**Background**

We sell machine axes under our own name, each with a drive in the cabinet, and have the motors made under contract. We need an AC servo motor with a resolver and a terminal box. It turns a coupling directly or drives an oil-filled gearbox. Volume is 6,000 a year.

**Goals**

- 12 N·m continuously at standstill in still air at 40 °C, and 43 N·m peak.
- Up to 5,000 rpm. Most moves stay below 4,000 rpm.
- A radial load of 1,000 N at the middle of the shaft end.
- Cogging below 2 % of the standstill torque.
- Cables fitted on site with their plugs on, held against a 100 N pull each, with screens earthed.
- Works cost of 400 euros or less.

**Constraints**

- Flange 140 mm square, four 11 mm holes on a 165 mm circle, centring spigot 110 j6 by 3.5 mm high.
- Plain shaft end 24 k6 by 50 mm, with an M8 centre thread and its shoulder level with the mounting face. A coupling seated there must turn clear.
- At most 350 mm behind the mounting face and 110 mm above the axis. Motors stand side by side at 160 mm centres.
- At most 16 kg.
- IP65 with the cables fitted. Storage down to -20 °C.
- The drive runs on 400 V and gives 12.5 A continuously and 50 A peak. It reads a resolver, a chain of thermistors and a small memory with the motor's data.
- Its two cables are 12.2 and 8.8 mm thick and leave toward the flange. Their plugs measure up to 30.5 by 12 mm.
- No holding brake.

# The design

**Filling a 140 mm square**

The torque has to come from inside the flange's outline, with no fan. I let the housing fill that outline at 139 mm over its flats. The stator seat is 128 mm, which leaves a 5.5 mm wall, and the stator bore is 90 mm. With a stack 132 mm long, 12 N·m is a shear of 12 / (2π × 0.045² × 0.132) = 7.1 kPa at the bore, and 43 N·m is 26 kPa. That is moderate for a motor cooled by its skin.

The terminal box goes on top. With its lid it reaches 107.8 mm from the axis, so on the side it would make the motor about 177 mm wide, and the motors stand at 160 mm centres.

**Winding for this drive**

The rotor has eight poles. One option is a distributed winding, whose coils span a whole pole, 40 mm at mid-slot. The other is one coil on each of twelve teeth, whose sides lie about 19 mm apart. The distributed winding links some 15 % more flux per turn, but its ends are longer and cross each other. Tooth coils can be needle-wound in place, which serves the cost target, so I take them.

Each tooth carries 15 turns of 1.32 mm wire, and four coils in series make a phase of 60 turns. I estimate 1.14 N·m per ampere warm, still to be tested. Then 12 N·m takes 10.5 A, inside the drive's 12.5 A, and 43 N·m takes about 38 A. At 5,000 rpm the induced line voltage is 1.14 / √3 × 524 = 345 V. Twenty turns would give 460 V, more than the drive has.

The stator sheet is 0.35 mm M270-35A, because its flux alternates at 267 Hz at 4,000 rpm. The rotor's flux stands still relative to its iron, so its sheet can be the cheaper 0.5 mm M400-50A.

PPSU liners cover each slot and stand 4 mm out at both ends. PPS end insulators carry the wire over the teeth, and T-shaped wedges shut the slots and part the phases.

**Holding the stator without pins**

A die-cast pot would save a joint. At 1° of draft over 210 mm, though, its bore would need 3.7 mm cut away per side at one end, and that opens the porous core of the casting just where a shrink fit stretches it. I extrude the housing in 6063-T6 instead. An extrusion die costs little, and the section can carry the lugs and ridges for the end screws along its whole length.

The stack is 0.2 mm larger than its seat. Aluminium outgrows steel here by 0.0015 mm per kelvin, so at 115 °C 0.06 mm of the fit is left. That still holds about 1,200 N·m. At -20 °C the fit is 0.26 mm and the wall sees about 0.26 / 128 × 69,000 = 140 MPa on average. 6063-T6 yields at about 170 MPa, and the thin flats see more than the average. At 170 °C the seat opens by 0.45 mm and the stator drops in.

From the housing, torque reaches the flange by friction. Four M5 screws at 5 kN each give 4 × 5,000 × 0.15 × 0.07 = 210 N·m.

**Rotor and bearings**

Thirty-two magnets, 4 mm thick, sit on a core 80 mm across. A magnet of 25 g at 42 mm pulls 290 N at 5,000 rpm, or 0.36 MPa on its bond. A glass band 0.3 mm thick backs the bond and leaves an air gap of 0.7 mm. Cogging repeats every 15°, so I split the core into four packs and turn each by 3.75°. The packs are pressed on without a key. An aluminium ring at each end gives metal to drill for balancing.

The bearing centres are 226 mm apart, and the radial load acts 48 mm in front of the first. The front bearing therefore carries 1,000 × 274 / 226 = 1,212 N, plus some rotor weight. A 6206, rated at 19.5 kN, gives about 16,000 h at a steady 4,000 rpm. A 6204 is enough behind.

One bearing has to locate the shaft. If the front one did, the resolver's two halves would shift by about 0.2 mm against each other when the motor warms by 80 K. So the rear one locates, between shoulders and circlips, and the front one floats against a wave washer.

The shaft is C45. Its weakest loaded section is the 23.5 mm undercut at the shoulder, with 20 MPa in bending and 17 MPa in torsion at peak. Tripled by the notch, they make √(60² + 3 × 51²) = 107 MPa, against about 250 MPa that C45 bears in reversed bending.

An FKM lip seal faces the gearbox oil. Its hub stands 1.5 mm behind the shaft's shoulder, so a seated coupling turns clear.

**Getting the cables in and out**

Flange, rear housing, rear cover and lid are A380 die castings, since 6,000 a year pays for the dies. They have draft, and 0.6 mm of stock where faces are machined. O-rings of 2 mm cord, squeezed to 1.6 mm, seal the spigots at both ends of the stator housing and on the cover.

Three 2.5 mm² leads pass a silicone grommet in the bearing wall, loop once and end in snap-in contacts on a moulded carrier. The loops let the wired carrier be lifted 40 mm. The earth pin is 2.5 mm longer than the three phase pins, so it makes first.

The resolver plugs into a small board that also holds the data memory. Three 140 °C thermistors, one per phase, lie on the rear coil ends.

A cable gland would need the plugs taken off. Instead the lid has a throat that measures 31.6 by 23.6 mm at its narrowest, so the second plug passes flat beside the first cable. The thinner cable goes in first. A two-part silicone seal then closes round the cables, and moulded plates keep it in its seat. Under the lid a steel saddle presses both screens into bare metal, which earths them and takes the pull.

**Assembly and service**

The wound stator goes into the hot housing, and then the rear housing goes on while the leads can still be reached through the empty bore. The banded, magnetised and balanced rotor enters from the front, guided between centres against its own pull. Flange and shaft seal follow, then the resolver, aligned with direct current in two phases. Then come board, carrier, cover, lid and cable outlet. Taking off the rear cover opens the board and, behind it, the resolver.

**Check against the brief**

- 12 N·m at standstill: to be tested, above all at a dead stop. Copper loss is 3 × 10.5² × 0.365 = 121 W. I expect the winding near 115 °C on average, 25 K below the trip. At a dead stop one phase can take twice its share of the loss and run hotter. With a stack of 112 mm that phase would reach 160 °C, 120 K above the air and past the trip. The 20 mm more, which at 90 g per millimetre weigh 1.8 kg, bring the current down to 0.85 and the resistance up to 1.14 of what the shorter stack would have. The hot phase then comes to 40 + 120 × 0.85² × 1.14 = 139 °C, and a 140 °C thermistor may trip from 135 °C. So 150 °C ones, still within the wire's class F, must replace them, and the dead stop has to be tested.
- 43 N·m: to be tested, at about 38 A of 50 A. The joints and shaft carry it.
- 5,000 rpm: to be tested, and for short runs only. It takes 345 V, and cold magnets add up to a tenth, which makes 380 V of the 400 V. The winding's inductive and resistive drop comes on top and must be worked out; if the drive can't cover it, the coils need 14 turns. Iron loss grows with the stack and leaves about 4 N·m continuously at 4,000 rpm, an estimate still to be tested. Whether that suits the axes' moves is open, and the buyer has to be asked.
- 1,000 N radial: met. Grease life in a hot motor is to be tested.
- Cogging: to be tested.
- Cables: they leave toward the flange, each plug passes the throat, and the screens are earthed. A second plug of full size and the thinner cable need 12 + 8.8 = 20.8 mm. A throat 15.6 mm high would stop them, and this one has 23.6 mm. Behind it they have to dip about 3 mm to clear the saddle's seat. Whether they do has to be tried, and the 100 N pull is to be tested.
- Flange, spigot, shaft end and coupling clearance: sizes met as given. The fits j6 and k6 aren't toleranced in the model yet and must be added.
- Length: met, 331 mm of 350. Height above the axis: met, 107.8 mm of 110. Width: met, 143 mm of 160 with the nameplate.
- Mass: about 15.8 kg, to which the high lid adds a little. That is so close to 16 kg that it has to be weighed. If it is over, metal must come off the castings.
- IP65: to be tested. The NBR O-rings work near their heat limit and are service parts, so FKM ones should replace them.
- Storage at -20 °C: not shown. The housing wall's stress at the 5.5 mm flats, with the fit's tolerance, must be worked out; above 170 MPa the fit must be eased.
- Drive: resolver, thermistors and memory provided. The continuous current has a margin of 2 A.
- No brake: met. The shaft turns freely without current.
- Cost: not costed, which must be done before release. Needle-wound tooth coils, the extruded housing and the thicker rotor sheet serve it.

design.py (build123d, millimetres) builds the pieces and their assembly, and ends with product, the parts list, where each made piece names the folder of its shop programs. Its other words: bodies: what moves as one, the first standing still; joins: how the copies of a body hold; joints: a tree, each at 0 in the pose drawn; flexible: thin and springy; cables: drawn only; order: each copy with the way it comes from, and how far; show: about six seconds of the product at work; stands: false if it is held, hung or bolted down; mounted: what a wall, door or bench holds; part_of: the larger machine; in_place: wound, tied or threaded where it sits; yearly: how many are made in a year; spec: the ratings, loads, sizes and flows of such a product; drives: what moves each axis; tolerances: datums, sizes and fits that matter, by piece. Part 1 of 3:

FILE: design.py
"""AC servo motor, 12 Nm, 140 mm flange, with resolver and terminal box.

Round pieces are built about z, which runs from the mounting face to the rear, with y up.
A station is a distance behind the mounting face. Turned outlines are (diameter, z) corners.
"""

import math
from functools import cache

from build123d import *


# ---- Shop sizes
STOCK = 0.6  # left on cast faces that are machined
BLEND = 0.8  # inside corners of the castings
PITCH = {3: 0.5, 4: 0.7, 5: 0.8, 8: 1.25}
CLEARANCE = {3: 3.4, 4: 4.5, 5: 5.5}
MOUTH = 0.2  # countersink on a tapped hole
DRILL_POINT = 118

FLANGE, FLANGE_T, FLANGE_CORNER = 140, 12, 12
AXIS_HEIGHT = FLANGE / 2
BOLT_CIRCLE, BOLT_HOLE = 165, 11
PILOT_D, PILOT_H = 110, 3.5
COLLAR_H, COLLAR_BLEND = 2, 1.8
RECESS_D, WEB_AT, WEB_T = 102, 8.5, 4  # ribbed recess inside the spigot
CORING_WALL, CORING_DEPTH = 4, 8  # pockets in the mounting face
FLANGE_RIBS, RIB_T = 8, 3
SEAL_HUB_AT = 1.5  # behind the shaft's shoulder, so that a coupling seated there turns clear
SEAL_ID, SEAL_OD, SEAL_W, SEAL_AT = 28, 47, 7, SEAL_HUB_AT + 1  # DIN 3760 lip seal
SEAL_HUB_D, FRONT_HUB_D, FRONT_LEDGE_D = 56, 71, 41
FRONT_BEARING, FRONT_BEARING_AT = (30, 62, 16), 15  # 6206: bore, outside, width
FRONT_POCKET_D = FRONT_BEARING[1] + 0.02  # H7, so that the outer ring floats
WAVE_OD, WAVE_ID, WAVE_T, WAVE_ROOM, WAVES = 61, 52, 0.5, 3, 4
FRONT_CBORE_D, FRONT_CBORE_H = 9.5, 5.5

# ---- Stator housing
HOUSING_AT, HOUSING_L = FLANGE_T + COLLAR_H, 210
BODY_R, BODY_FLATS, PAD_W = 71, 139, 51
LUG_X, LUG_Y, LUG_R = 58.7, 40.7, 5.3  # round lugs, for the rear screws
RIDGE_X, RIDGE_Y, RIDGE_LEAN = 44, 62.5, 16  # angular ridges, for the front screws
FRONT_SCREW_X, FRONT_SCREW_Y = 39, 57.5
BODY_THREAD = 16
RAW_BORE, STATOR_OD = 126, 128
REGISTER_D, REGISTER_L, SPIGOT_L, SPIGOT_ID = 129, 10, 8, 118
SPIGOT_PLAY = 0.1
RUN_OUT_W, RUN_OUT_DEPTH = 4, 0.3  # for the hone, at the stator's stop
CORD, GROOVE_W, GROOVE_DEPTH, GROOVE_AT = 2, 2.65, 1.6, 2.5  # O-ring grooves to ISO 3601
BODY_ORING, COVER_ORING = 125, 102

# ---- Rear housing, from its joint face
REAR_AT, REAR_L = HOUSING_AT + HOUSING_L, 97
PLATE_T, CONE_D, CONE_END = 6.5, 132, 13
BARREL_R, BARREL_DRAFT = 55, 0.5
COVER_SCREW_X, COVER_SCREW_Y, EAR_R, COVER_THREAD = 34, 46, 4.4, 11
COVER_SEAT_D, COVER_SEAT_L = 106, 8
PRY_X, PRY_Y, PRY_W, PRY_DEPTH = 27, -50.7, 6, 1.5  # two notches underneath, to lever the cover off
WALL_AT, WALL_T = 27, 4  # bearing wall
HUB_AT, HUB_D, HUB_END, RESOLVER_HUB_D = 12, 58, 50, 46
REAR_BEARING, REAR_BEARING_AT = (20, 47, 14), 18  # 6204: bore, outside, width
REAR_SHOULDER_D, LEDGE_D, LEDGE_AT = 41, 33, 36
RESOLVER_D, RESOLVER_L, RESOLVER_BORE, RESOLVER_ROTOR_D, RESOLVER_AT = 36.83, 16.1, 10, 20, 40  # size 15
RESOLVER_SEAT_D = 36.86
CLAMP_X, CLAMP_D, CLAMP_T, CLAMP_HEEL = 23, 11.4, 2.5, 0.8
POST_X, POST_Y, BOSS_R, SMALL_THREAD = 24, 18, 3.5, 8
CRESCENT_R, CRESCENT_W, CRESCENT_SPAN, CRESCENT_DRAFT = 40, 13.7, 50, 4  # way for the winding leads
GROMMET_FLANGE, GROMMET_LIP, GROMMET_WALL = 1.5, 0.8, 2.5

# ---- Terminal box and lid, from the middle of their joint: y to the front, z up
BOX_W, BOX_L, BOX_CORNER = 56, 83, 3.5
LID_W, LID_L, LID_CORNER = 57, 84, 4.5
BOX_WALL, BOX_FILL = 3.5, 7.7
CHEEK_T = 4
BOX_AT, BOX_TOP = 54, 71.5  # behind the rear housing's joint face, above the axis
LID_SCREW_X, LID_SCREW_Y, LID_THREAD = 24, 37.5, 12
GASKET_T, GASKET_W, REBATE_DEPTH, REBATE_W = 1.5, 1.8, 1.2, 2  # the lid seats on metal and squeezes it 20 %
RIM_H, LID_H, LID_WALL, LID_EDGE = 10, 36.3, 2.5, 3.5
DOME_X, DOME_BACK, DOME_CHAMFER = 25.5, 39, 11
NECK_X, NECK_FROM, NECK_FLARE = 19.5, 29, 3
OUTLET_W, OUTLET_H, OUTLET_CORNER = 55, 34.5, 5
OUTLET_Z = LID_H - OUTLET_H / 2
MOUTH_FROM, MOUTH_TO = 45, 50.5
OUTLET_T, OUTLET_SCREW_X = 2.7, 22.5
POWER_X, POWER_D, FEEDBACK_X, FEEDBACK_D = -7.5, 14, 10, 10
SLIDER_TOP, SLIDER_PLAY = -3, 0.1
LIP_W, LIP_H, LIP_T, LIP_HOOK = 3.5, 7.5, 1.3, 1.2
MARK_D, MARK_Y, MARK_DEPTH = 5.5, 8.5, 0.2  # ejector marks
OUTLET_WASHER_T = 0.8
# The drive's cables are 12.2 and 8.8 thick. Their plugs, 30.5 x 12 at most, pass the throat, which is 31.6 x 23.6 at its inner end: room for a plug beside the thinner cable.
THROAT_W, THROAT_H = 33, 25
CABLE_SEAL_W, CABLE_SEAL_H, CABLE_SEAL_T, CABLE_SEAL_CORNER, CABLE_SEAL_SEAT = 37, 30.5, 4, 5, 6
CABLE_SEAL_FIT = 2.5  # the two halves stand this much higher than their seat, which presses their split shut
POWER_SEAL_D, FEEDBACK_SEAL_D = 11.2, 7.8
POWER_BLANK_D, FEEDBACK_BLANK_D, BLANK_L, BLANK_HEAD_H = 12, 9, 8, 1.5
SADDLE_SCREW_X, SADDLE_Y, SADDLE_Z, SADDLE_BOSS_R, SADDLE_THREAD = 18.7, 24.5, 15, 3, 9
SADDLE_L, SADDLE_W, SADDLE_T = 44.8, 10, 2
CRADLE_T, POWER_GRIP, FEEDBACK_GRIP = 3, 10.2, 7.4  # what the shut saddle leaves for each cable
FLOOR_WINDOW_W, FLOOR_WINDOW_Y = 32, (-26, 17)
CARRIER_W, CARRIER_Y, CARRIER_T, CARRIER_Z = 47, (-25, 20), 2.5, -5.5
CARRIER_SCREW_X, CARRIER_SCREW_Y = 20, (-21, 16)
POWER_PIN_D, POWER_PITCH, POWER_PIN_Y = 3.6, 7.62, 6
EARTH_X, EARTH_Y, EARTH_Z, EARTH_THREAD = 1.5 * POWER_PITCH, -32, -11.5, 8
SENSOR_PIN_D, SENSOR_PITCH, SENSOR_PIN_Y = 1.6, 6, -5
PIN_TAIL, PIN_PLAY, LATCH_PLAY = 7, 0.2, 0.2
SOCKET_W, SOCKET_L, SOCKET_X, SOCKET_Y, SOCKET_TAIL = 22, 6, -3, -15, 6

# ---- Rear cover, from its joint face
COVER_AT = REAR_AT + REAR_L
COVER_RIM_T, COVER_SPIGOT_L, COVER_ROOM_D, COVER_ROOM_H = 3, 6.5, 94, 6.3
DOME_D, DOME_H, PANEL_D, PANEL_H = 99.5, 8.6, 93, 9.3
BUTTON_D, BUTTON_H, DIMPLE_D = 21, 10.2, 4
GUSSETS, GUSSET_T, GUSSET_H = 24, 1.6, 8

# ---- Nameplate
NAMEPLATE_L, NAMEPLATE_H, NAMEPLATE_AT, NAMEPLATE_T, NAMEPLATE_PAD_T = 75, 40, 58, 0.5, 3

# ---- Stator: 12 slots, tooth coils
STACK_AT, STACK_L, STATOR_SHEET_T = 48, 132, 0.35
STATOR_COUNT = round(STACK_L / STATOR_SHEET_T)
STATOR_BORE, SHRINK_FIT = 90, 0.2
SLOTS, TOOTH_W, SLOT_FLOOR, SLOT_CORNER = 12, 12, 55.3, 0.7
TIP_ROOT, TIP_EDGE, SLOT_OPENING = 46.6, 45.4, 3.2  # the winder's needle is 2.4 wide; a lane as wide as the opening stays free down each slot
STACK_PIN_R, STACK_PIN_D, STACK_PINS = 60, 3, 3
LINER_T, LINER_CUFF = 0.5, 4  # the cuff is the creepage path from wire to iron
LINER_L = STACK_L + 2 * LINER_CUFF
INSULATOR_D, INSULATOR_T, INSULATOR_WALL, INSULATOR_H, COLLAR_R = 124, 2, 1.5, 13, 57.6
CROWN_H, CROWN_EDGE = 6.5, 2.5
COIL_FROM, COIL_TO, COIL_BEND, COIL_GAP = 47.5, 54.7, 3, LINER_T + 0.05
WEDGE_W, WEDGE_T, WEDGE_H, WEDGE_L = 9.8, 0.7, 9.2, 148
THERMISTOR_W, THERMISTOR_L, THERMISTOR_T, THERMISTOR_TEETH = 4, 7, 2.5, (5, 6, 7)  # one on each phase

# ---- Rotor: 8 poles in 4 packs, each turned a quarter of the cogging angle
POLES, PACKS, SKEW = 8, 4, 3.75
PACK_L, ROTOR_SHEET_T = STACK_L / PACKS, 0.5
ROTOR_COUNT = round(STACK_L / ROTOR_SHEET_T)
CORE_D, CORE_BORE, MAGNET_T, MAGNET_ARC, NUB_H = 80, 35, 4, 36, 1
MAGNET_L = PACK_L - ROTOR_SHEET_T  # a pack is stacked to its length within half a sheet
BAND_T = 0.3
LIGHTENING_R, LIGHTENING_D = 29.5, 13
CORE_FIT = 0.05  # holds 1750 N m
RING_D, RING_T, RING_FIT = 86, 8, 0.1

# ---- Shaft: end 24 k6 x 50 to DIN 748, centre thread M8 to DIN 332
END_D, END_L, END_THREAD = 24, 50, 19
SHOULDER_D, ABUTMENT_D, WAIST_D, BEARING_FIT = 39, 38, 26, 0.01
FRONT_CLIP, FRONT_CLIP_GROOVE = 1.5, (28.6, 1.6)  # DIN 471 for 30: thickness; groove diameter and width
REAR_CLIP, REAR_CLIP_GROOVE = 1.2, (19, 1.3)  # DIN 471 for 20
BORE_CLIP, BORE_CLIP_GROOVE = 1.75, (49.5, 1.85)  # DIN 472 for 47
RELIEF_W, RELIEF_DEPTH = 2, 0.25  # undercut at each ground shoulder
TAIL_THREAD, TAIL_PITCH, TAIL_L = 10, 1, 14
NUT_AF, NUT_T, NUT_H = 16, 8.4, 11.4  # ISO 10511: across flats, hexagon, overall
SPACER_D, SPACER_L = 16, RESOLVER_AT - LEDGE_AT

# ---- Feedback board
BOARD_W, BOARD_H, BOARD_T, BOARD_HOLE, POST_L = 56, 44, 1.6, 3.2, 25
HEADER_Y, HEADER_PITCH = 15.5, 2  # pin rows of the two JST PH headers
RESOLVER_WAYS, FEEDBACK_WAYS = 6, 10
MEMORY_W, MEMORY_H, MEMORY_T = 16, 12, 3


# ---------------------------------------------------------------- helpers
def rise(run, degrees):
    return run * math.tan(math.radians(degrees))


def polar(radius, degrees):
    return radius * math.cos(math.radians(degrees)), radius * math.sin(math.radians(degrees))


def corners(x, y):
    return [(x, y), (-x, y), (-x, -y), (x, -y)]


def half_section(outline):
    """The face that is revolved about z, from (diameter, z) corners."""
    with BuildSketch(Plane.XZ) as half:
        Polygon(*[(d / 2, z) for d, z in outline], align=None)
    return half.sketch


def bore_section(outline):
    """The same for a bore or a solid shaft: closed along the axis."""
    return half_section([(0, outline[0][1]), *outline, (0, outline[-1][1])])


def drill_depth(size, thread):
    return thread + 3 * PITCH[size]


@cache
def tapped_hole(size, thread):
    """A blind tapped hole from z = 0 down, with its countersink and the drill's point."""
    core, depth = round(size - PITCH[size], 1), drill_depth(size, thread)
    point = rise(core / 2, 90 - DRILL_POINT / 2)
    with BuildPart() as hole:
        revolve(half_section([(0, 0), (size + 2 * MOUTH, 0), (size, -MOUTH), (size, -thread), (core, -thread), (core, -depth), (0, -depth - point)]), Axis.Z)
    return hole.part


def spigot_outline(seat_d, length, way):
    """A spigot with a lead-in and an O-ring groove, from its free end to its shoulder at z = 0."""
    d, root = seat_d - SPIGOT_PLAY, seat_d - 2 * GROOVE_DEPTH
    near, far = way * GROOVE_AT, way * (GROOVE_AT + GROOVE_W)
    return [(d - 1, way * length), (d, way * (length - 0.5)), (d, far), (root, far), (root, near), (d, near), (d, 0)]


def outside_cut(outline, beyond, clear):
    """What turning takes off round an outline that runs from the free end to a shoulder face."""
    return half_section([(0, beyond), (0, outline[0][1]), *outline, (clear, outline[-1][1]), (clear, beyond)])


# ---------------------------------------------------------------- stator housing
@cache
def body_outline():
    """The extruded section: a circle with four pads, four round lugs and four ridges."""
    foot = RIDGE_X + rise(RIDGE_Y - LUG_Y, RIDGE_LEAN)
    with BuildSketch() as outline:
        Circle(BODY_R)
        Rectangle(BODY_FLATS, BODY_FLATS, mode=Mode.INTERSECT)
        Rectangle(BODY_FLATS, PAD_W)
        Rectangle(PAD_W, BODY_FLATS)
        Polygon((RIDGE_X, RIDGE_Y), (-RIDGE_X, RIDGE_Y), (-foot, LUG_Y), (-foot, -LUG_Y), (-RIDGE_X, -RIDGE_Y), (RIDGE_X, -RIDGE_Y), (foot, -LUG_Y), (foot, LUG_Y), align=None)
        with Locations(*corners(LUG_X, LUG_Y)):
            Circle(LUG_R)
        sharp = [(v.X, v.Y) for v in outline.vertices()]
        roots = [p for p in sharp if abs(math.hypot(*p) - BODY_R) < 0.01]
        pad_roots = [p for p in roots if min(map(abs, p)) < PAD_W / 2 + 0.01]
        tips = [p for p in sharp if math.hypot(*p) > BODY_R + 2 and max(map(abs, p)) in (BODY_FLATS / 2, RIDGE_Y)]
        for spots, radius in ((tips, 1), (pad_roots, 2), ([p for p in roots if p not in pad_roots], 3)):
            fillet([v for v in outline.vertices() if any(math.dist((v.X, v.Y), p) < 0.01 for p in spots)], radius)
    return outline.sketch


STATOR_STOP = STACK_AT - HOUSING_AT
REGISTER = [(REGISTER_D + 1.2, 0), (REGISTER_D, 1.6), (REGISTER_D, REGISTER_L)]  # 20 degree lead-in for the O-ring
RUN_OUT_D, STATOR_SEAT_AT = STATOR_OD + 2 * RUN_OUT_DEPTH, STATOR_STOP + RUN_OUT_W
HOUSING_BORE = [
    *REGISTER, (RAW_BORE, REGISTER_L + 1.5), (RAW_BORE, STATOR_STOP), (RUN_OUT_D, STATOR_STOP), (RUN_OUT_D, STATOR_SEAT_AT), (STATOR_OD, STATOR_SEAT_AT),
    (STATOR_OD, HOUSING_L - REGISTER_L - 1.5), *[(d, HOUSING_L - z) for d, z in reversed(REGISTER)],
]


def make_stator_housing():
    with BuildPart() as housing:
        extrude(body_outline(), HOUSING_L)
        revolve(bore_section(HOUSING_BORE), Axis.Z, mode=Mode.SUBTRACT)
        with Locations(Plane.XY.offset(HOUSING_L)), Locations(*corners(LUG_X, LUG_Y)):
            add(tapped_hole(5, BODY_THREAD), mode=Mode.SUBTRACT)
        with Locations(Plane.XY.rotated((180, 0, 0))), Locations(*corners(FRONT_SCREW_X, FRONT_SCREW_Y)):
            add(tapped_hole(5, BODY_THREAD), mode=Mode.SUBTRACT)
    return housing.part


# ---------------------------------------------------------------- flange
WAVE_AT = FRONT_BEARING_AT - WAVE_ROOM
FRONT_HUB_END = FRONT_BEARING_AT + FRONT_BEARING[2] + 1.5
FLANGE_PARTING = 10.75  # where the two cores meet in the bore
FLANGE_PILOT = [(PILOT_D - 1, -PILOT_H), (PILOT_D, 0.5 - PILOT_H), (PILOT_D, 0)]
FLANGE_SPIGOT = [(d, HOUSING_AT + z) for d, z in spigot_outline(REGISTER_D, SPIGOT_L, 1)]
SEAL_BORE = [(SEAL_OD + 1, SEAL_HUB_AT), (SEAL_OD, SEAL_AT), (SEAL_OD, SEAL_AT + SEAL_W), (FRONT_LEDGE_D, SEAL_AT + SEAL_W)]
FRONT_POCKET = [(FRONT_BEARING[1] + 1.6, FRONT_HUB_END), (FRONT_POCKET_D, FRONT_HUB_END - 0.8), (FRONT_POCKET_D, WAVE_AT), (FRONT_LEDGE_D, WAVE_AT)]
BOLT_HOLES = [polar(BOLT_CIRCLE / 2, 45 + 90 * k) for k in range(4)]


def rib(inner, outer, height, draft=2):
    """A radial rib along x that stands on z = 0."""
    with BuildPart() as web:
        with BuildSketch(), Locations(((inner + outer) / 2, 0)):
            Rectangle(outer - inner, RIB_T)
        extrude(amount=height, taper=draft)
    return web.part


@cache
def flange_coring():
    """Pockets in the mounting face that leave a rim, ribs and a boss round each hole."""
    edge, depth = FLANGE / 2 - CORING_WALL, CORING_DEPTH + STOCK
    bolt_boss, screw_boss = BOLT_HOLE / 2 + 3, FRONT_CBORE_D / 2 + 2.5
    with BuildPart() as pockets:
        with BuildSketch(Plane.XY.offset(-STOCK)):
            Rectangle(2 * edge, 2 * edge)
        extrude(amount=depth, taper=3)
        with BuildSketch(Plane.XY.offset(-STOCK)):
            Circle(PILOT_D / 2 + 1)
        extrude(amount=depth, taper=-3, mode=Mode.SUBTRACT)
        # each boss runs out into the rim
        with BuildSketch(Plane.XY.offset(-STOCK)), Locations(*corners(BOLT_HOLES[0][0] + 5, BOLT_HOLES[0][1] + 5)):
            RectangleRounded(2 * bolt_boss + 10, 2 * bolt_boss + 10, bolt_boss)
        extrude(amount=depth, taper=-3, mode=Mode.SUBTRACT)
        with BuildSketch(Plane.XY.offset(-STOCK)), Locations(*corners(FRONT_SCREW_X, FRONT_SCREW_Y + 5)):
            SlotOverall(2 * screw_boss + 10, 2 * screw_boss, rotation=90)
        extrude(amount=depth, taper=-3, mode=Mode.SUBTRACT)
        with Locations((0, 0, -STOCK)), PolarLocations(0, 4):
            add(rib(RECESS_D / 2, FLANGE / 2, depth, -3), mode=Mode.SUBTRACT)
        fillet(pockets.edges().filter_by(lambda e: e.center().Z > 0), BLEND)
    return pockets.part


@cache
def flange_casting():
    back, top = WEB_AT + WEB_T, HOUSING_AT + STOCK
    with BuildPart() as collar:
        Box(FLANGE + 20, FLANGE + 20, FLANGE_T + STOCK, align=(Align.CENTER, Align.CENTER, Align.MAX))
        extrude(body_outline(), COLLAR_H + STOCK)
        floor = collar.faces().filter_by(Plane.XY).sort_by(Axis.Z)[1]
        fillet(floor.inner_wires()[0].edges(), COLLAR_BLEND)
    with BuildPart() as casting:
        with BuildSketch(Plane.XY.offset(-STOCK)):
            RectangleRounded(FLANGE + 0.3, FLANGE + 0.3, FLANGE_CORNER)
        extrude(amount=top + STOCK, taper=1)
        with Locations((0, 0, FLANGE_T)):
            add(collar.part, mode=Mode.INTERSECT)
        add(flange_coring(), mode=Mode.SUBTRACT)
        # both spigots, with turning stock
        revolve(bore_section([(PILOT_D + 1, -PILOT_H - STOCK), (PILOT_D + 1.3, 0)]), Axis.Z)
        revolve(bore_section([(REGISTER_D + 1.4, HOUSING_AT), (REGISTER_D + 0.8, HOUSING_AT + SPIGOT_L + STOCK)]), Axis.Z)
        # the recess in front and the room behind leave the web and the hub
        revolve(bore_section([(RECESS_D + 0.2, -PILOT_H - 2), (RECESS_D - 1.4, WEB_AT - 1.5), (RECESS_D - 4.4, WEB_AT)]), Axis.Z, mode=Mode.SUBTRACT)
        revolve(bore_section([(SPIGOT_ID - 4, back), (SPIGOT_ID - 1, back + 1.5), (SPIGOT_ID + 0.2, HOUSING_AT + SPIGOT_L + 2)]), Axis.Z, mode=Mode.SUBTRACT)
        revolve(bore_section([
            (SEAL_HUB_D, SEAL_HUB_AT - STOCK), (SEAL_HUB_D + 0.8, WEB_AT - 1.5), (SEAL_HUB_D + 3.8, WEB_AT), (FRONT_HUB_D + 4.4, back),
            (FRONT_HUB_D + 1.4, back + 1.5), (FRONT_HUB_D, FRONT_HUB_END + STOCK)]), Axis.Z)
        with Locations(Plane.XY.offset(WEB_AT).rotated((180, 0, 0))), PolarLocations(0, FLANGE_RIBS, 180 / FLANGE_RIBS):
            add(rib(SEAL_HUB_D / 2 - 2, RECESS_D / 2 + 2, WEB_AT - SEAL_AT))
        fillet(casting.edges(Select.NEW), BLEND)
        with Locations((0, 0, back)), PolarLocations(0, FLANGE_RIBS):
            add(rib(FRONT_HUB_D / 2 - 2, SPIGOT_ID / 2 + 2, SPIGOT_L))
        fillet(casting.edges(Select.NEW), BLEND)
        revolve(bore_section([
            (SEAL_OD - 0.6, SEAL_HUB_AT - STOCK), (SEAL_OD - 1.4, SEAL_AT + SEAL_W - STOCK), (FRONT_LEDGE_D - 1, SEAL_AT + SEAL_W - STOCK), (FRONT_LEDGE_D - 1.3, FLANGE_PARTING),
            (FRONT_LEDGE_D - 1, WAVE_AT + STOCK), (FRONT_BEARING[1] - 1.8, WAVE_AT + STOCK), (FRONT_BEARING[1] - 0.5, FRONT_HUB_END + STOCK)]), Axis.Z, mode=Mode.SUBTRACT)
        # cored leads for the holes
        for spots, d, depth in ((BOLT_HOLES, BOLT_HOLE - 0.6, FLANGE_T - 3), (corners(FRONT_SCREW_X, FRONT_SCREW_Y), FRONT_CBORE_D - 0.6, FRONT_CBORE_H - STOCK)):
            with BuildSketch(Plane.XY.offset(-STOCK)), Locations(*spots):
                Circle(d / 2)
            extrude(amount=depth + STOCK, taper=3, mode=Mode.SUBTRACT)
    return casting.part


def make_flange():
    with BuildPart() as flange:
        add(flange_casting())
        # mounting face, centring spigot and the face of the seal's hub
        revolve(outside_cut(FLANGE_PILOT, -PILOT_H - 2, 1.5 * FLANGE), Axis.Z, mode=Mode.SUBTRACT)
        revolve(bore_section([(SEAL_HUB_D + 4, 0), (SEAL_HUB_D + 4, SEAL_HUB_AT)]), Axis.Z, mode=Mode.SUBTRACT)
        # housing spigot and its shoulder
        ring_end = FLANGE_SPIGOT[0][1]
        revolve(half_section([(SPIGOT_ID - 2, ring_end + 2), (SPIGOT_ID - 2, ring_end), *FLANGE_SPIGOT, (1.5 * FLANGE, HOUSING_AT), (1.5 * FLANGE, ring_end + 2)]), Axis.Z, mode=Mode.SUBTRACT)
        # seal bore and bearing pocket
        revolve(bore_section([*SEAL_BORE, *reversed(FRONT_POCKET), (FRONT_HUB_D + 4, FRONT_HUB_END), (FRONT_HUB_D + 4, FRONT_HUB_END + 2)]), Axis.Z, mode=Mode.SUBTRACT)
        with Locations(Plane.XY.rotated((180, 0, 0))):
            with Locations(*BOLT_HOLES):
                Hole(BOLT_HOLE / 2)
            with Locations(*corners(FRONT_SCREW_X, FRONT_SCREW_Y)):
                CounterBoreHole(CLEARANCE[5] / 2, FRONT_CBORE_D / 2, FRONT_CBORE_H)
    return flange.part


# ---------------------------------------------------------------- rear housing
BOX_PLANE = Plane((0, BOX_TOP, BOX_AT), x_dir=(1, 0, 0), z_dir=(0, 1, 0))
LID_SCREWS = corners(LID_SCREW_X, LID_SCREW_Y)
CARRIER_SCREWS = [(side * CARRIER_SCREW_X, y) for y in CARRIER_SCREW_Y for side in (1, -1)]
CLAMP_SCREWS = [(side * CLAMP_X, 0) for side in (1, -1)]
REAR_SHOULDER_AT = REAR_BEARING_AT + REAR_BEARING[2]
REAR_SPIGOT = spigot_outline(REGISTER_D, SPIGOT_L, -1)
BEARING_SEAT = [
    (REAR_BEARING[1] + 1.6, HUB_AT), (REAR_BEARING[1], HUB_AT + 0.8), (REAR_BEARING[1], REAR_SHOULDER_AT),
    (REAR_SHOULDER_D, REAR_SHOULDER_AT), (REAR_SHOULDER_D, LEDGE_AT), (LEDGE_D, LEDGE_AT), (LEDGE_D, RESOLVER_AT),
]
RESOLVER_SEAT = [(RESOLVER_SEAT_D, RESOLVER_AT), (RESOLVER_SEAT_D, HUB_END - 0.5), (RESOLVER_SEAT_D + 1, HUB_END)]
COVER_SEAT = [(COVER_SEAT_D + 1, REAR_L), (COVER_SEAT_D, REAR_L - 1.4), (COVER_SEAT_D, REAR_L - COVER_SEAT_L), (COVER_SEAT_D - 2, REAR_L - COVER_SEAT_L - 1)]
# The two cores that meet in the bearing wall
FRONT_ROOM = [
    (SPIGOT_ID + 0.2, -SPIGOT_L - STOCK), (SPIGOT_ID - 1, PLATE_T - 0.5), (COVER_SEAT_D + 0.6, CONE_END - 2.5), (COVER_SEAT_D - 0.2, WALL_AT - 0.4), (COVER_SEAT_D - 1, WALL_AT),
]
REAR_ROOM = [(COVER_SEAT_D - 2.6, WALL_AT + WALL_T), (COVER_SEAT_D - 1.8, WALL_AT + WALL_T + 0.4), (COVER_SEAT_D - 0.5, REAR_L + STOCK)]


def barrel_outline(grow=0):
    """The round rear housing with its four screw bosses."""
    with BuildSketch() as outline:
        Circle(BARREL_R + grow)
        RectangleRounded(2 * (COVER_SCREW_X + EAR_R + grow), 2 * (COVER_SCREW_Y + EAR_R + grow), EAR_R + grow)
        fillet([v for v in outline.vertices() if abs(math.hypot(v.X, v.Y) - BARREL_R - grow) < 0.01], 3 - grow)
    return outline.sketch


def crescent(grow=0):
    with BuildSketch() as outline:
        SlotArc(CenterArc((0, 0), CRESCENT_R, 90 - CRESCENT_SPAN / 2, CRESCENT_SPAN, mode=Mode.PRIVATE), CRESCENT_W + 2 * grow)
    return outline.sketch


def box_opening(inset=0):
    """The inside of the terminal box; its corners are filled for the lid screws."""
    with BuildSketch() as opening:
        Rectangle(BOX_W - 2 * (BOX_WALL + inset), BOX_L - 2 * (BOX_WALL + inset))
        chamfer(opening.vertices(), BOX_FILL)
        fillet(opening.vertices(), 3)
    return opening.sketch


@cache
def box_room():
    """What the slide forms in the terminal box: its inside, down to the barrel, and the window in its floor."""
    depth = BOX_TOP - COVER_SCREW_Y
    with BuildPart() as room:
        loft([BOX_PLANE.offset(STOCK) * box_opening(), BOX_PLANE.offset(-depth) * box_opening(rise(depth, 1.5))])
        revolve(bore_section([(2 * BARREL_R + 1, 0), (2 * BARREL_R, REAR_L)]), Axis.Z, mode=Mode.SUBTRACT)
        with BuildSketch(BOX_PLANE.offset(CARRIER_Z)), Locations(*[(x + math.copysign(BOSS_R, x), y) for x, y in CARRIER_SCREWS]):
            SlotOverall(4 * BOSS_R, 2 * BOSS_R)
        extrude(amount=-depth, taper=-1.5, mode=Mode.SUBTRACT)
        with BuildSketch(BOX_PLANE.offset(EARTH_Z)), Locations((EARTH_X, EARTH_Y - BOSS_R - 1)):
            SlotOverall(4 * (BOSS_R + 1), 2 * (BOSS_R + 1), rotation=90)
        extrude(amount=-depth, taper=-2, mode=Mode.SUBTRACT)
        with BuildSketch(BOX_PLANE.offset(-depth / 2)), Locations((0, sum(FLOOR_WINDOW_Y) / 2)):
            RectangleRounded(FLOOR_WINDOW_W, FLOOR_WINDOW_Y[1] - FLOOR_WINDOW_Y[0], 4)
        extrude(amount=-depth / 2, taper=3)
    return room.part


@cache
def rear_housing_casting():
    end, back, depth = REAR_L + STOCK, WALL_AT + WALL_T, BOX_TOP - COVER_SCREW_Y
    with BuildPart() as casting:
        # plate, cone and barrel
        loft([Plane.XY.offset(-STOCK) * body_outline(), Plane.XY.offset(PLATE_T) * scale(body_outline(), 0.996, about=(0, 0, 0), mode=Mode.PRIVATE)])
        revolve(bore_section([(REGISTER_D + 0.8, -SPIGOT_L - STOCK), (REGISTER_D + 1.4, 0)]), Axis.Z)
        revolve(bore_section([(CONE_D, PLATE_T), (2 * BARREL_R, CONE_END + 0.5)]), Axis.Z)
        loft([Plane.XY.offset(PLATE_T) * barrel_outline(rise(REAR_L - PLATE_T, BARREL_DRAFT)), Plane.XY.offset(end) * barrel_outline()])
        # terminal box, and the two cheeks by which the top pad runs on to it
        with BuildSketch(BOX_PLANE.offset(STOCK)):
            RectangleRounded(BOX_W, BOX_L, BOX_CORNER)
        extrude(amount=-depth, taper=-0.8)
        fillet(casting.edges(Select.NEW).filter_by(lambda e: e.center().Z > CONE_END + 0.3), BLEND)
        with BuildSketch(BOX_PLANE.offset(BODY_FLATS / 2 - 0.5 - BOX_TOP)), Locations((0, BOX_AT - PLATE_T - 2)), GridLocations(PAD_W - 1 - CHEEK_T, 0, 2, 1):
            Rectangle(CHEEK_T, 10)
        extrude(amount=-22, taper=-1)
        # the rooms on both sides of the bearing wall
        revolve(bore_section(FRONT_ROOM), Axis.Z, mode=Mode.SUBTRACT)
        revolve(bore_section(REAR_ROOM), Axis.Z, mode=Mode.SUBTRACT)
        add(box_room(), mode=Mode.SUBTRACT)
        # hub, with bosses for the resolver clamps and the board's posts
        revolve(bore_section([
            (HUB_D - 1, HUB_AT - STOCK), (HUB_D, WALL_AT - 1.5), (HUB_D + 3, WALL_AT), (HUB_D, back), (HUB_D - 3, back + 3), (RESOLVER_HUB_D + 1, RESOLVER_AT), (RESOLVER_HUB_D, HUB_END)]), Axis.Z)
        with BuildSketch(Plane.XY.offset(HUB_END)), Locations(*CLAMP_SCREWS, *corners(POST_X, POST_Y)):
            Circle(BOSS_R)
        extrude(amount=back - HUB_END, taper=-1.5)
        with Locations(*[Location((0, 0, back), math.degrees(math.atan2(y, x))) for x, y in corners(POST_X, POST_Y)]):
            add(rib(RESOLVER_HUB_D / 2 - 2, COVER_SEAT_D / 2 + 1, 12))
        revolve(bore_section([
            (REAR_BEARING[1] - 0.5, HUB_AT - STOCK), (REAR_BEARING[1] - 1.8, REAR_SHOULDER_AT - STOCK), (REAR_SHOULDER_D - 0.8, REAR_SHOULDER_AT - STOCK),
            (REAR_SHOULDER_D - 1.2, LEDGE_AT - STOCK), (LEDGE_D - 0.8, LEDGE_AT - STOCK), (LEDGE_D - 1.3, RESOLVER_AT + STOCK),
            (RESOLVER_D - 1.4, RESOLVER_AT + STOCK), (RESOLVER_D - 0.5, HUB_END)]), Axis.Z, mode=Mode.SUBTRACT)
        # crescent for the winding leads
        extrude(Plane.XY.offset(WALL_AT) * crescent(), WALL_T + 2, taper=CRESCENT_DRAFT, mode=Mode.SUBTRACT)
        with BuildSketch(Plane.XY.offset(-STOCK)), Locations(*corners(LUG_X, LUG_Y)):
            Circle(CLEARANCE[5] / 2)
        extrude(amount=PLATE_T + STOCK, taper=-2, mode=Mode.SUBTRACT)
    return casting.part


def make_rear_housing():
    groove_d, groove_w = BORE_CLIP_GROOVE
    with BuildPart() as housing:
        add(rear_housing_casting())
        revolve(outside_cut(REAR_SPIGOT, -SPIGOT_L - 2, 1.5 * FLANGE), Axis.Z, mode=Mode.SUBTRACT)
        revolve(bore_section([(HUB_D + 4, HUB_AT - 2), (HUB_D + 4, HUB_AT), *BEARING_SEAT, *RESOLVER_SEAT]), Axis.Z, mode=Mode.SUBTRACT)
        revolve(bore_section([(groove_d, REAR_BEARING_AT - groove_w), (groove_d, REAR_BEARING_AT)]), Axis.Z, mode=Mode.SUBTRACT)
        revolve(bore_section([(FLANGE, REAR_L + 2), (FLANGE, REAR_L), *COVER_SEAT]), Axis.Z, mode=Mode.SUBTRACT)
        with BuildSketch(BOX_PLANE):
            Rectangle(BOX_W + 4, BOX_L + 4)
        extrude(amount=2, mode=Mode.SUBTRACT)
        with BuildSketch(Plane.XY.offset(REAR_L)), Locations((0, PRY_Y - PRY_W / 2)), GridLocations(2 * PRY_X, 0, 2, 1):
            SlotOverall(2 * PRY_W, PRY_W, rotation=90)
        extrude(amount=-PRY_DEPTH, mode=Mode.SUBTRACT)
        with Locations((0, 0, REAR_L)), Locations(*corners(COVER_SCREW_X, COVER_SCREW_Y)):
            add(tapped_hole(4, COVER_THREAD), mode=Mode.SUBTRACT)
        with Locations((0, 0, HUB_END)), Locations(*CLAMP_SCREWS, *corners(POST_X, POST_Y)):
            add(tapped_hole(3, SMALL_THREAD), mode=Mode.SUBTRACT)
        with Locations(BOX_PLANE):
            with Locations(*LID_SCREWS):
                add(tapped_hole(4, LID_THREAD), mode=Mode.SUBTRACT)
            with Locations(*[(x, y, CARRIER_Z) for x, y in CARRIER_SCREWS]):
                add(tapped_hole(3, SMALL_THREAD), mode=Mode.SUBTRACT)
            with Locations((EARTH_X, EARTH_Y, EARTH_Z)):
                add(tapped_hole(4, EARTH_THREAD), mode=Mode.SUBTRACT)
    return housing.part


# ---------------------------------------------------------------- rear cover
COVER_SPIGOT = spigot_outline(COVER_SEAT_D, COVER_SPIGOT_L, -1)
COVER_ROOM = [
    (COVER_SEAT_D - 7.5, -COVER_SPIGOT_L - STOCK), (COVER_SEAT_D - 8.3, -0.5), (COVER_ROOM_D, 1.5), (COVER_ROOM_D - 0.4, COVER_ROOM_H - 1.5), (COVER_ROOM_D - 3.4, COVER_ROOM_H),
]


def gusset():
    """One of the sloping ribs between the cover's rim and its dome, along x."""
    root = DOME_D / 2 - 2
    with BuildPart() as web:
        for z, reach, thickness in ((COVER_RIM_T, BARREL_R - 0.4, GUSSET_T + 0.2), (GUSSET_H, DOME_D / 2 - 0.6, GUSSET_T - 0.2)):
            with BuildSketch(Plane.XY.offset(z)), Locations((root, 0)):
                RectangleRounded(reach - root, thickness, 0.5, align=(Align.MIN, Align.CENTER))
        loft(ruled=True)
    return web.part


@cache
def rear_cover_casting():
    with BuildPart() as casting:
        loft([Plane.XY.offset(-STOCK) * barrel_outline(0.05), Plane.XY.offset(COVER_RIM_T) * barrel_outline(-0.1)])
        revolve(bore_section([(COVER_SEAT_D + 0.8, -COVER_SPIGOT_L - STOCK), (COVER_SEAT_D + 1.3, 0)]), Axis.Z)
        revolve(bore_section([
            (DOME_D + 0.6, COVER_RIM_T), (DOME_D, DOME_H), (PANEL_D, DOME_H), (PANEL_D - 1.4, PANEL_H), (BUTTON_D + 1, PANEL_H), (BUTTON_D - 1, BUTTON_H)]), Axis.Z)
        fillet([e for e in casting.edges().filter_by(GeomType.CIRCLE) if abs(e.radius - DOME_D / 2) < 0.01], 1.5)
        with PolarLocations(0, GUSSETS):
            add(gusset())
        revolve(bore_section([(DIMPLE_D - 1.6, PANEL_H), (DIMPLE_D, BUTTON_H)]), Axis.Z, mode=Mode.SUBTRACT)
        revolve(bore_section(COVER_ROOM), Axis.Z, mode=Mode.SUBTRACT)
        with BuildSketch(Plane.XY.offset(-STOCK)), Locations(*corners(COVER_SCREW_X, COVER_SCREW_Y)):
            Circle(CLEARANCE[4] / 2)
        extrude(amount=COVER_RIM_T + STOCK, taper=-2, mode=Mode.SUBTRACT)
    return casting.part


def make_rear_cover():
    with BuildPart() as cover:
        add(rear_cover_casting())
        revolve(outside_cut(COVER_SPIGOT, -COVER_SPIGOT_L - 2, FLANGE), Axis.Z, mode=Mode.SUBTRACT)
    return cover.part


# ---------------------------------------------------------------- lid and cable outlet
MOUTH_FACE = Plane((0, MOUTH_TO, OUTLET_Z), x_dir=(-1, 0, 0), z_dir=(0, 1, 0))
MOUTH_BACK = Plane((0, MOUTH_FROM, 0), x_dir=(1, 0, 0), z_dir=(0, 1, -rise(1, 1)))
OUTLET_SCREWS = [(side * OUTLET_SCREW_X, 0) for side in (1, -1)]
CABLE_HOLES = [(POWER_X, POWER_D), (FEEDBACK_X, FEEDBACK_D)]
SADDLE_SCREWS = [(side * SADDLE_SCREW_X, SADDLE_Y) for side in (1, -1)]
SLIDER_SIDES = POWER_X - POWER_D / 2, FEEDBACK_X + FEEDBACK_D / 2


def dome_outline(inset, front):
    """The lid's dome: chamfered at the back, drawn in to a neck beside the front screws, and flared outside to the mouth."""
    x, back, neck, bevel = DOME_X - inset, inset - DOME_BACK, NECK_X - inset, rise(inset, 22.5)
    shoulder = NECK_FROM - bevel
    side = [(DOME_X - DOME_CHAMFER - bevel, back), (x, DOME_CHAMFER - DOME_BACK + bevel), (x, shoulder), (neck, shoulder + x - neck)]
    side += [(neck, front)] if inset else [(neck, MOUTH_FROM - 1), (neck + NECK_FLARE, MOUTH_FROM - 1 + NECK_FLARE), (neck + NECK_FLARE, front)]
    with BuildSketch() as outline:
        Polygon(*side, *[(-u, v) for u, v in reversed(side)], align=None)
        fillet([v for v in outline.vertices() if v.Y < front - 0.01], 4.5 - inset)
    return outline.sketch


def cable_cradle():
    """A rib under the lid's roof with a groove for the thicker cable, between the saddle's two bosses."""
    with BuildPart() as cradle:
        with BuildSketch(Plane.XY.offset(SADDLE_Z + FEEDBACK_GRIP)), Locations((0, SADDLE_Y)):
            Rectangle(2 * SADDLE_SCREW_X, CRADLE_T)
        extrude(amount=LID_H - SADDLE_Z - FEEDBACK_GRIP, taper=-2)
        with BuildSketch(MOUTH_FACE), Locations((POWER_X, SADDLE_Z + POWER_GRIP - POWER_D / 2 - OUTLET_Z)):
            Circle(POWER_D / 2)
        extrude(amount=-MOUTH_TO, mode=Mode.SUBTRACT)
        with BuildSketch(Plane.XY.offset(SADDLE_Z)), Locations(*[(x + math.copysign(SADDLE_BOSS_R, x), y) for x, y in SADDLE_SCREWS]):
            SlotOverall(4 * SADDLE_BOSS_R, 2 * SADDLE_BOSS_R)
        extrude(amount=LID_H - SADDLE_Z, taper=-1.5)
    return cradle.part


@cache
def lid_room():
    """The hollow under the lid."""
    with BuildPart() as room:
        extrude(Plane.XY.offset(-STOCK) * dome_outline(LID_WALL, BOX_L / 2 - BOX_WALL), LID_H - LID_WALL + STOCK, taper=1.4)
        fillet(room.edges().group_by(Axis.Z)[-1], 1)
        add(cable_cradle(), mode=Mode.SUBTRACT)
    return room.part


@cache
def lid_throat():
    """The cables' way through the neck, and the seat of their seal."""
    with BuildPart() as throat:
        with BuildSketch(MOUTH_FACE):
            RectangleRounded(THROAT_W, THROAT_H, 4)
        extrude(amount=BOX_L / 2 - BOX_WALL - 2 - MOUTH_TO, taper=3)
        with BuildSketch(MOUTH_FACE):
            RectangleRounded(CABLE_SEAL_W, CABLE_SEAL_H, CABLE_SEAL_CORNER)
        extrude(amount=-CABLE_SEAL_SEAT, taper=5)
    return throat.part


@cache
def lid_casting():
    with BuildPart() as mouth:
        with BuildSketch(MOUTH_FACE):
            RectangleRounded(OUTLET_W - 0.3, OUTLET_H - 0.3, OUTLET_CORNER)
        extrude(amount=MOUTH_FROM - MOUTH_TO, taper=-1.5)
        split(bisect_by=MOUTH_BACK)
    with BuildPart() as casting:
        extrude(Plane.XY.offset(-STOCK) * dome_outline(0, MOUTH_TO + 2), LID_H + STOCK, taper=1.2)
        fillet(casting.edges().group_by(Axis.Z)[-1].filter_by(lambda e: e.center().Y < MOUTH_TO), LID_EDGE)
        split(bisect_by=MOUTH_BACK, keep=Keep.BOTTOM)
        add(mouth.part)
        with BuildSketch(Plane.XY.offset(-STOCK)):
            RectangleRounded(LID_W, LID_L, LID_CORNER)
        extrude(amount=RIM_H + STOCK, taper=1.5)
        fillet(casting.edges(Select.NEW).filter_by_position(Axis.Z, RIM_H - 0.01, RIM_H + 0.01), BLEND)
        # the rim runs on to the mouth
        with BuildPart(mode=Mode.ADD):
            with BuildSketch(Plane.XY.offset(-STOCK)), Locations((0, MOUTH_FROM)):
                Rectangle(OUTLET_W - 1, 2 * (MOUTH_FROM - LID_SCREW_Y))
            extrude(amount=RIM_H + STOCK, taper=1.5)
            split(bisect_by=MOUTH_BACK, keep=Keep.BOTTOM)
        add(lid_room(), mode=Mode.SUBTRACT)
        add(lid_throat(), mode=Mode.SUBTRACT)
        with BuildSketch(Plane.XY.offset(-STOCK)), Locations(*LID_SCREWS):
            Circle(CLEARANCE[4] / 2)
        extrude(amount=RIM_H + STOCK, taper=-1.5, mode=Mode.SUBTRACT)
    return casting.part


def make_box_lid():
    with BuildPart() as lid:
        add(lid_casting())
        split(bisect_by=Plane.XY)
        with BuildSketch():
            add(box_opening())
            offset(amount=REBATE_W)
        extrude(amount=REBATE_DEPTH, mode=Mode.SUBTRACT)  # for the gasket
        with Locations(MOUTH_FACE), Locations(*OUTLET_SCREWS):
            Hole(4 / 2, MOUTH_TO - MOUTH_FROM + 0.5)  # tapped M4
        with Locations(*[Location((x, y, SADDLE_Z), (180, 0, 0)) for x, y in SADDLE_SCREWS]):
            add(tapped_hole(3, SADDLE_THREAD), mode=Mode.SUBTRACT)
    return lid.part


def make_cable_saddle():
    """Its two screws draw both cables, with their screens turned back, into the lid's bare cradle: 150 N on each holds a pull of 100 N."""
    with BuildPart() as saddle:
        with BuildSketch():
            RectangleRounded(SADDLE_L, SADDLE_W, SADDLE_L / 2 - SADDLE_SCREW_X)
            with GridLocations(2 * SADDLE_SCREW_X, 0, 2, 1):
                Circle(CLEARANCE[3] / 2, mode=Mode.SUBTRACT)
        extrude(amount=SADDLE_T)
    return saddle.part


def lip_outline(play=0):
    """The slider's lips: a dovetail that shows at the plate's edge and can't slide out."""
    left, right = SLIDER_SIDES
    half, edge = (right - left) / 2 + LIP_W + play, -OUTLET_H / 2
    with BuildSketch() as lips:
        with Locations(((left + right) / 2, edge)):
            Polygon((half, 0), (half + LIP_HOOK, LIP_H + play), (-half - LIP_HOOK, LIP_H + play), (-half, 0), align=None)
        fillet(lips.vertices().group_by(Axis.Y)[-1], 0.8)
    return lips.sketch


def make_outlet_plate():
    """Two of these lie back to back, one open downward and one upward; with their sliders they close round the cables and keep the seal in its seat."""
    left, right = SLIDER_SIDES
    with BuildPart() as plate:
        with BuildSketch():
            RectangleRounded(OUTLET_W, OUTLET_H, OUTLET_CORNER)
            with Locations(((left + right) / 2, SLIDER_TOP)):
                Rectangle(right - left, OUTLET_H, align=(Align.CENTER, Align.MAX), mode=Mode.SUBTRACT)
            for (x, d), outward in zip(CABLE_HOLES, (Align.MAX, Align.MIN)):
                with Locations((x, 0)):
                    Circle(d / 2, mode=Mode.SUBTRACT)
                    Rectangle(d / 2, d, align=(outward, Align.MAX), mode=Mode.SUBTRACT)
            with Locations(*OUTLET_SCREWS):
                Circle(CLEARANCE[4] / 2, mode=Mode.SUBTRACT)
        extrude(amount=OUTLET_T)
        extrude(lip_outline(SLIDER_PLAY), LIP_T, mode=Mode.SUBTRACT)
        with BuildSketch(Plane.XY.offset(OUTLET_T)), Locations(*corners(OUTLET_SCREW_X, MARK_Y)):
            Circle(MARK_D / 2)
        extrude(amount=-MARK_DEPTH, mode=Mode.SUBTRACT)
    return plate.part


def make_outlet_slider():
    left, right = SLIDER_SIDES
    with BuildPart() as slider:
        with BuildSketch(), Locations(((left + right) / 2, -OUTLET_H / 2)):
            Rectangle(right - left - 2 * SLIDER_PLAY, OUTLET_H / 2 + SLIDER_TOP - SLIDER_PLAY, align=(Align.CENTER, Align.MIN))
        extrude(amount=OUTLET_T)
        extrude(lip_outline(), LIP_T)
        for x, d in CABLE_HOLES:
            with Locations((x, 0)):
                Hole(d / 2)
    return slider.part


def make_nameplate():
    with BuildPart() as plate:
        with BuildSketch():
            RectangleRounded(NAMEPLATE_L - 1, NAMEPLATE_H - 1, 1)
        extrude(amount=NAMEPLATE_T)
    return plate.part


def make_nameplate_pad():
    with BuildPart() as pad:
        with BuildSketch():
            RectangleRounded(NAMEPLATE_L, NAMEPLATE_H, 1)
        extrude(amount=NAMEPLATE_PAD_T)
    return pad.part


# ---------------------------------------------------------------- screws
CHEESE_HEAD = {4: (7, 3.25), 5: (8.5, 3.65)}  # ISO 14580: head across and high
HEXALOBE = {4: 3.95, 5: 4.5}  # ISO 10664 sockets 20 and 25
CAP_HEAD = {5: (8.5, 5, 4)}  # ISO 4762: head across and high, key
PAN_HEAD = {3: (5.6, 2.4), 4: (8, 3.1)}  # ISO 7045 and ISO 14583


def screw_blank(size, length, head_d, head_h, crown):
    tip = 0.6 * PITCH[size]
    with BuildPart() as blank:
        revolve(bore_section([(size - 2 * tip, -length), (size, tip - length), (size, 0), (head_d, 0), (head_d, head_h)]), Axis.Z)
        fillet(blank.edges().sort_by(Axis.Z)[-1], crown)
    return blank.part


def hexalobe(size):
    across = HEXALOBE[size]
    with BuildSketch() as socket:
        Circle(across / 2)
        with PolarLocations(0.54 * across, 6):
            Circle(0.19 * across, mode=Mode.SUBTRACT)
    return socket.sketch


def make_cheese_screw(size, length):
    head_d, head_h = CHEESE_HEAD[size]
    with BuildPart() as screw:
        add(screw_blank(size, length, head_d, head_h, 0.9))
        extrude(Plane.XY.offset(head_h) * hexalobe(size), -head_h / 2, mode=Mode.SUBTRACT)
    return screw.part


def make_outlet_screw(size, length):
    head_d, head_h = PAN_HEAD[size]
    with BuildPart() as screw:
        add(screw_blank(size, length, head_d, head_h, 0.45 * head_h))
        extrude(Plane.XY.offset(head_h) * hexalobe(size), -head_h / 2, mode=Mode.SUBTRACT)
    return screw.part


def make_washer(thickness):
    """For M4; a spring washer is drawn pressed flat."""
    with BuildPart() as washer:
        revolve(half_section([(4.3, 0), (9, 0), (9, thickness), (4.3, thickness)]), Axis.Z)
    return washer.part


def make_cap_screw(size, length):
    head_d, head_h, key = CAP_HEAD[size]
    with BuildPart() as screw:
        add(screw_blank(size, length, head_d, head_h, 0.5))
        with BuildSketch(Plane.XY.offset(head_h)):
            RegularPolygon(key / 2, 6, major_radius=False)
        extrude(amount=-0.55 * head_h, mode=Mode.SUBTRACT)
    return screw.part

def make_pan_screw(size, length):
    head_d, head_h = PAN_HEAD[size]
    with BuildPart() as screw:
        add(screw_blank(size, length, head_d, head_h, 0.55 * head_h))
        with BuildSketch(Plane.XY.offset(head_h)):
            Rectangle(size, size / 4)
            Rectangle(size / 4, size)
        extrude(amount=-0.55 * head_h, mode=Mode.SUBTRACT)
    return screw.part


# ---------------------------------------------------------------- stator
HALF_SLOT = 180 / SLOTS


def mirrored_in_slot(point):
    """A point beside one tooth, mirrored in the middle of the slot to the next tooth."""
    return polar(math.hypot(*point), 2 * HALF_SLOT - math.degrees(math.atan2(point[1], point[0])))


def beside_lane(x):
    """The edge of the slot's opening and of the lane behind it, for the tooth along x."""
    return x, rise(x, HALF_SLOT) - SLOT_OPENING / 2 / math.cos(math.radians(HALF_SLOT))


def slot_corners():
    """One slot, from inside the bore round to the bore again; its tooth lies along x."""
    side = [beside_lane(STATOR_BORE / 2 - 3), beside_lane(TIP_EDGE), (TIP_ROOT, TOOTH_W / 2), (SLOT_FLOOR, TOOTH_W / 2)]
    return [*side, (SLOT_FLOOR, rise(SLOT_FLOOR, HALF_SLOT)), *map(mirrored_in_slot, reversed(side))]


@cache
def slot_outline():
    with BuildSketch() as slot:
        Polygon(*slot_corners(), align=None)
        fillet([v for v in slot.vertices() if math.hypot(v.X, v.Y) > STATOR_BORE / 2], SLOT_CORNER)
    return slot.sketch


def make_stator_lamination():
    with BuildPart() as lamination:
        with BuildSketch():
            Circle((STATOR_OD + SHRINK_FIT) / 2)
            Circle(STATOR_BORE / 2, mode=Mode.SUBTRACT)
            with PolarLocations(0, SLOTS):
                add(slot_outline(), mode=Mode.SUBTRACT)
            with PolarLocations(STACK_PIN_R, STACK_PINS):
                Circle(STACK_PIN_D / 2, mode=Mode.SUBTRACT)
        extrude(amount=STATOR_SHEET_T)
    return lamination.part


def make_slot_liner():
    """Lines the whole slot, from one edge of its opening round to the other."""
    with BuildPart() as liner:
        with BuildSketch():
            with BuildLine():
                FilletPolyline(*slot_corners()[1:-1], radius=SLOT_CORNER)
                offset(amount=LINER_T, side=Side.LEFT)
            make_face()
        extrude(amount=LINER_L)
    return liner.part


CROWN_FROM, CROWN_TO = TIP_ROOT - 0.3, COLLAR_R + INSULATOR_WALL / 2


def tooth_crown():
    """On the end of the tooth along x: the wire bends over it, beyond the liner's cuff."""
    with BuildPart() as crown:
        with BuildSketch(Plane.XY.offset(INSULATOR_T)), Locations((CROWN_FROM, 0)):
            Rectangle(CROWN_TO - CROWN_FROM, TOOTH_W - 0.4, align=(Align.MIN, Align.CENTER))
        extrude(amount=CROWN_H - INSULATOR_T, taper=1)
        fillet(crown.edges().group_by(Axis.Z)[-1].filter_by(Axis.X), CROWN_EDGE)
    return crown.part


@cache
def crown_coring():
    """Hollows the crowns from the side of the stack."""
    with BuildPart() as pockets:
        with BuildSketch(), PolarLocations((CROWN_FROM + CROWN_TO) / 2, SLOTS):
            RectangleRounded(CROWN_TO - CROWN_FROM - 2 * INSULATOR_WALL, TOOTH_W - 2 * INSULATOR_T, 1.5)
        extrude(amount=CROWN_H - INSULATOR_T, taper=2)
        fillet(pockets.edges().group_by(Axis.Z)[-1], 0.8)
    return pockets.part


def make_end_insulator():
    """Covers the tooth ends; a collar outside and a flange on each tooth keep the coils."""
    flange_at = COIL_FROM - 0.3 - INSULATOR_WALL / 2
    with BuildPart() as insulator:
        with BuildSketch():
            Circle(INSULATOR_D / 2)
            Circle(STATOR_BORE / 2 + 0.2, mode=Mode.SUBTRACT)
            with PolarLocations(0, SLOTS):
                add(slot_outline(), mode=Mode.SUBTRACT)
        extrude(amount=INSULATOR_T)
        revolve(half_section([
            (2 * COLLAR_R, INSULATOR_T), (2 * (COLLAR_R + INSULATOR_WALL) + 0.3, INSULATOR_T),
            (2 * (COLLAR_R + INSULATOR_WALL), INSULATOR_H), (2 * COLLAR_R + 0.3, INSULATOR_H)]), Axis.Z)
        fillet(insulator.edges(Select.LAST).filter_by(GeomType.CIRCLE).group_by(Axis.Z)[0], 0.3)
        with BuildSketch(Plane.XY.offset(INSULATOR_T)), PolarLocations(flange_at, SLOTS):
            Rectangle(INSULATOR_WALL, TOOTH_W - 0.2)
        extrude(amount=INSULATOR_H - INSULATOR_T, taper=1)
        with PolarLocations(0, SLOTS):
            add(tooth_crown())
        add(crown_coring(), mode=Mode.SUBTRACT)
        with BuildSketch(), PolarLocations(STACK_PIN_R, STACK_PINS):
            Circle(STACK_PIN_D / 2 - 0.1)
        extrude(amount=-2.5, taper=3)
    return insulator.part


COIL_WINDOW_W, COIL_WINDOW_L = TOOTH_W + 2 * COIL_GAP, STACK_L + 2 * (CROWN_H + 0.05)


def coil_build(x):
    """How thick a coil may grow before it meets the needle's lane."""
    return beside_lane(x)[1] - COIL_WINDOW_W / 2


def coil_end(x):
    """How far a coil reaches from the middle of the stack."""
    return COIL_WINDOW_L / 2 + coil_build(x)


def make_coil():
    """15 turns of one wire 1.32, 1.41 over its enamel, in three layers of 5; laid square they fill 75 % of this envelope"""
    with BuildPart() as coil:
        for x in (COIL_FROM, COIL_TO):
            with BuildSketch(Plane.YZ.offset(x)):
                RectangleRounded(COIL_WINDOW_W + 2 * coil_build(x), 2 * coil_end(x), COIL_BEND + coil_build(x))
        loft(ruled=True)
        with BuildSketch(Plane.YZ):
            RectangleRounded(COIL_WINDOW_W, COIL_WINDOW_L, COIL_BEND)
        extrude(amount=STATOR_OD, mode=Mode.SUBTRACT)
    return coil.part


WEDGE_R = Vector(beside_lane(TIP_EDGE)).dot(Vector(polar(1, HALF_SLOT))) + LINER_T


def make_slot_wedge():
    """A T: its foot shuts the slot and laps each lip of the liner by 3.3; its stem, along x, stands in the lane between two phases."""
    with BuildPart() as wedge:
        with BuildSketch() as section:
            Rectangle(WEDGE_T, WEDGE_W, align=(Align.MIN, Align.CENTER))
            Rectangle(WEDGE_H, WEDGE_T, align=(Align.MIN, Align.CENTER))
            fillet(section.vertices(), 0.3)
        extrude(amount=WEDGE_L)
    return wedge.part


def make_thermistor():
    """In a flat sleeve, which is laced and bonded across the end of a coil."""
    with BuildPart() as sleeve:
        Box(THERMISTOR_L, THERMISTOR_W, THERMISTOR_T, align=(Align.CENTER, Align.CENTER, Align.MIN))
        fillet(sleeve.edges().filter_by(Axis.X), 0.8)
    return sleeve.part


# ---------------------------------------------------------------- rotor
MAGNET_W = 2 * polar(CORE_D / 2, MAGNET_ARC / 2)[1]


def core_outline():
    """The rim of a rotor lamination, with a nub between each two magnets."""
    with BuildSketch() as rim:
        Circle(CORE_D / 2 + NUB_H)
        with PolarLocations(CORE_D / 2, POLES):
            Rectangle(2 * MAGNET_T, MAGNET_W + 0.2, mode=Mode.SUBTRACT)
        Circle(CORE_D / 2)
    return rim.sketch


def make_rotor_lamination():
    with BuildPart() as lamination:
        with BuildSketch():
            add(core_outline())
            Circle(CORE_BORE / 2, mode=Mode.SUBTRACT)
            with PolarLocations(LIGHTENING_R, POLES):
                Circle(LIGHTENING_D / 2, mode=Mode.SUBTRACT)
        extrude(amount=ROTOR_SHEET_T)
    return lamination.part


def make_magnet():
    with BuildPart() as magnet:
        with BuildSketch():
            Circle(CORE_D / 2 + MAGNET_T)
            Circle(CORE_D / 2 + 0.04, mode=Mode.SUBTRACT)  # glue line
            Rectangle(CORE_D, MAGNET_W, align=(Align.MIN, Align.CENTER), mode=Mode.INTERSECT)
        extrude(amount=MAGNET_L)
    return magnet.part


def make_rotor_band():
    with BuildPart() as band:
        with BuildSketch():
            Circle(CORE_D / 2 + MAGNET_T + BAND_T)
            Circle(CORE_D / 2 + MAGNET_T, mode=Mode.SUBTRACT)
        extrude(amount=STACK_L)
    return band.part


def ring_outline(bore, outside, length, edge):
    """A turned ring with all four edges chamfered."""
    return [(bore + 2 * edge, 0), (outside - 2 * edge, 0), (outside, edge), (outside, length - edge),
            (outside - 2 * edge, length), (bore + 2 * edge, length), (bore, length - edge), (bore, edge)]


FRONT_RING = ring_outline(SHOULDER_D - RING_FIT, RING_D, RING_T, 0.6)
REAR_RING = ring_outline(CORE_BORE + CORE_FIT - RING_FIT, RING_D, RING_T, 0.6)
RESOLVER_SPACER = ring_outline(RESOLVER_BORE, SPACER_D, SPACER_L, 0.4)


def make_balance_ring(outline):
    """The holes that balancing drills in its face differ from rotor to rotor and aren't drawn"""
    with BuildPart() as ring:
        revolve(half_section(outline), Axis.Z)
    return ring.part


def make_resolver_spacer():
    with BuildPart() as spacer:
        revolve(half_section(RESOLVER_SPACER), Axis.Z)
    return spacer.part


FRONT_SEAT_D, REAR_SEAT_D, CORE_SEAT_D = FRONT_BEARING[0] + BEARING_FIT, REAR_BEARING[0] + BEARING_FIT, CORE_BORE + CORE_FIT
TAIL_D = RESOLVER_BORE - 0.03
SEAL_END, FRONT_SHOULDER, RING_AT = SEAL_AT + SEAL_W, FRONT_BEARING_AT + FRONT_BEARING[2], STACK_AT - RING_T
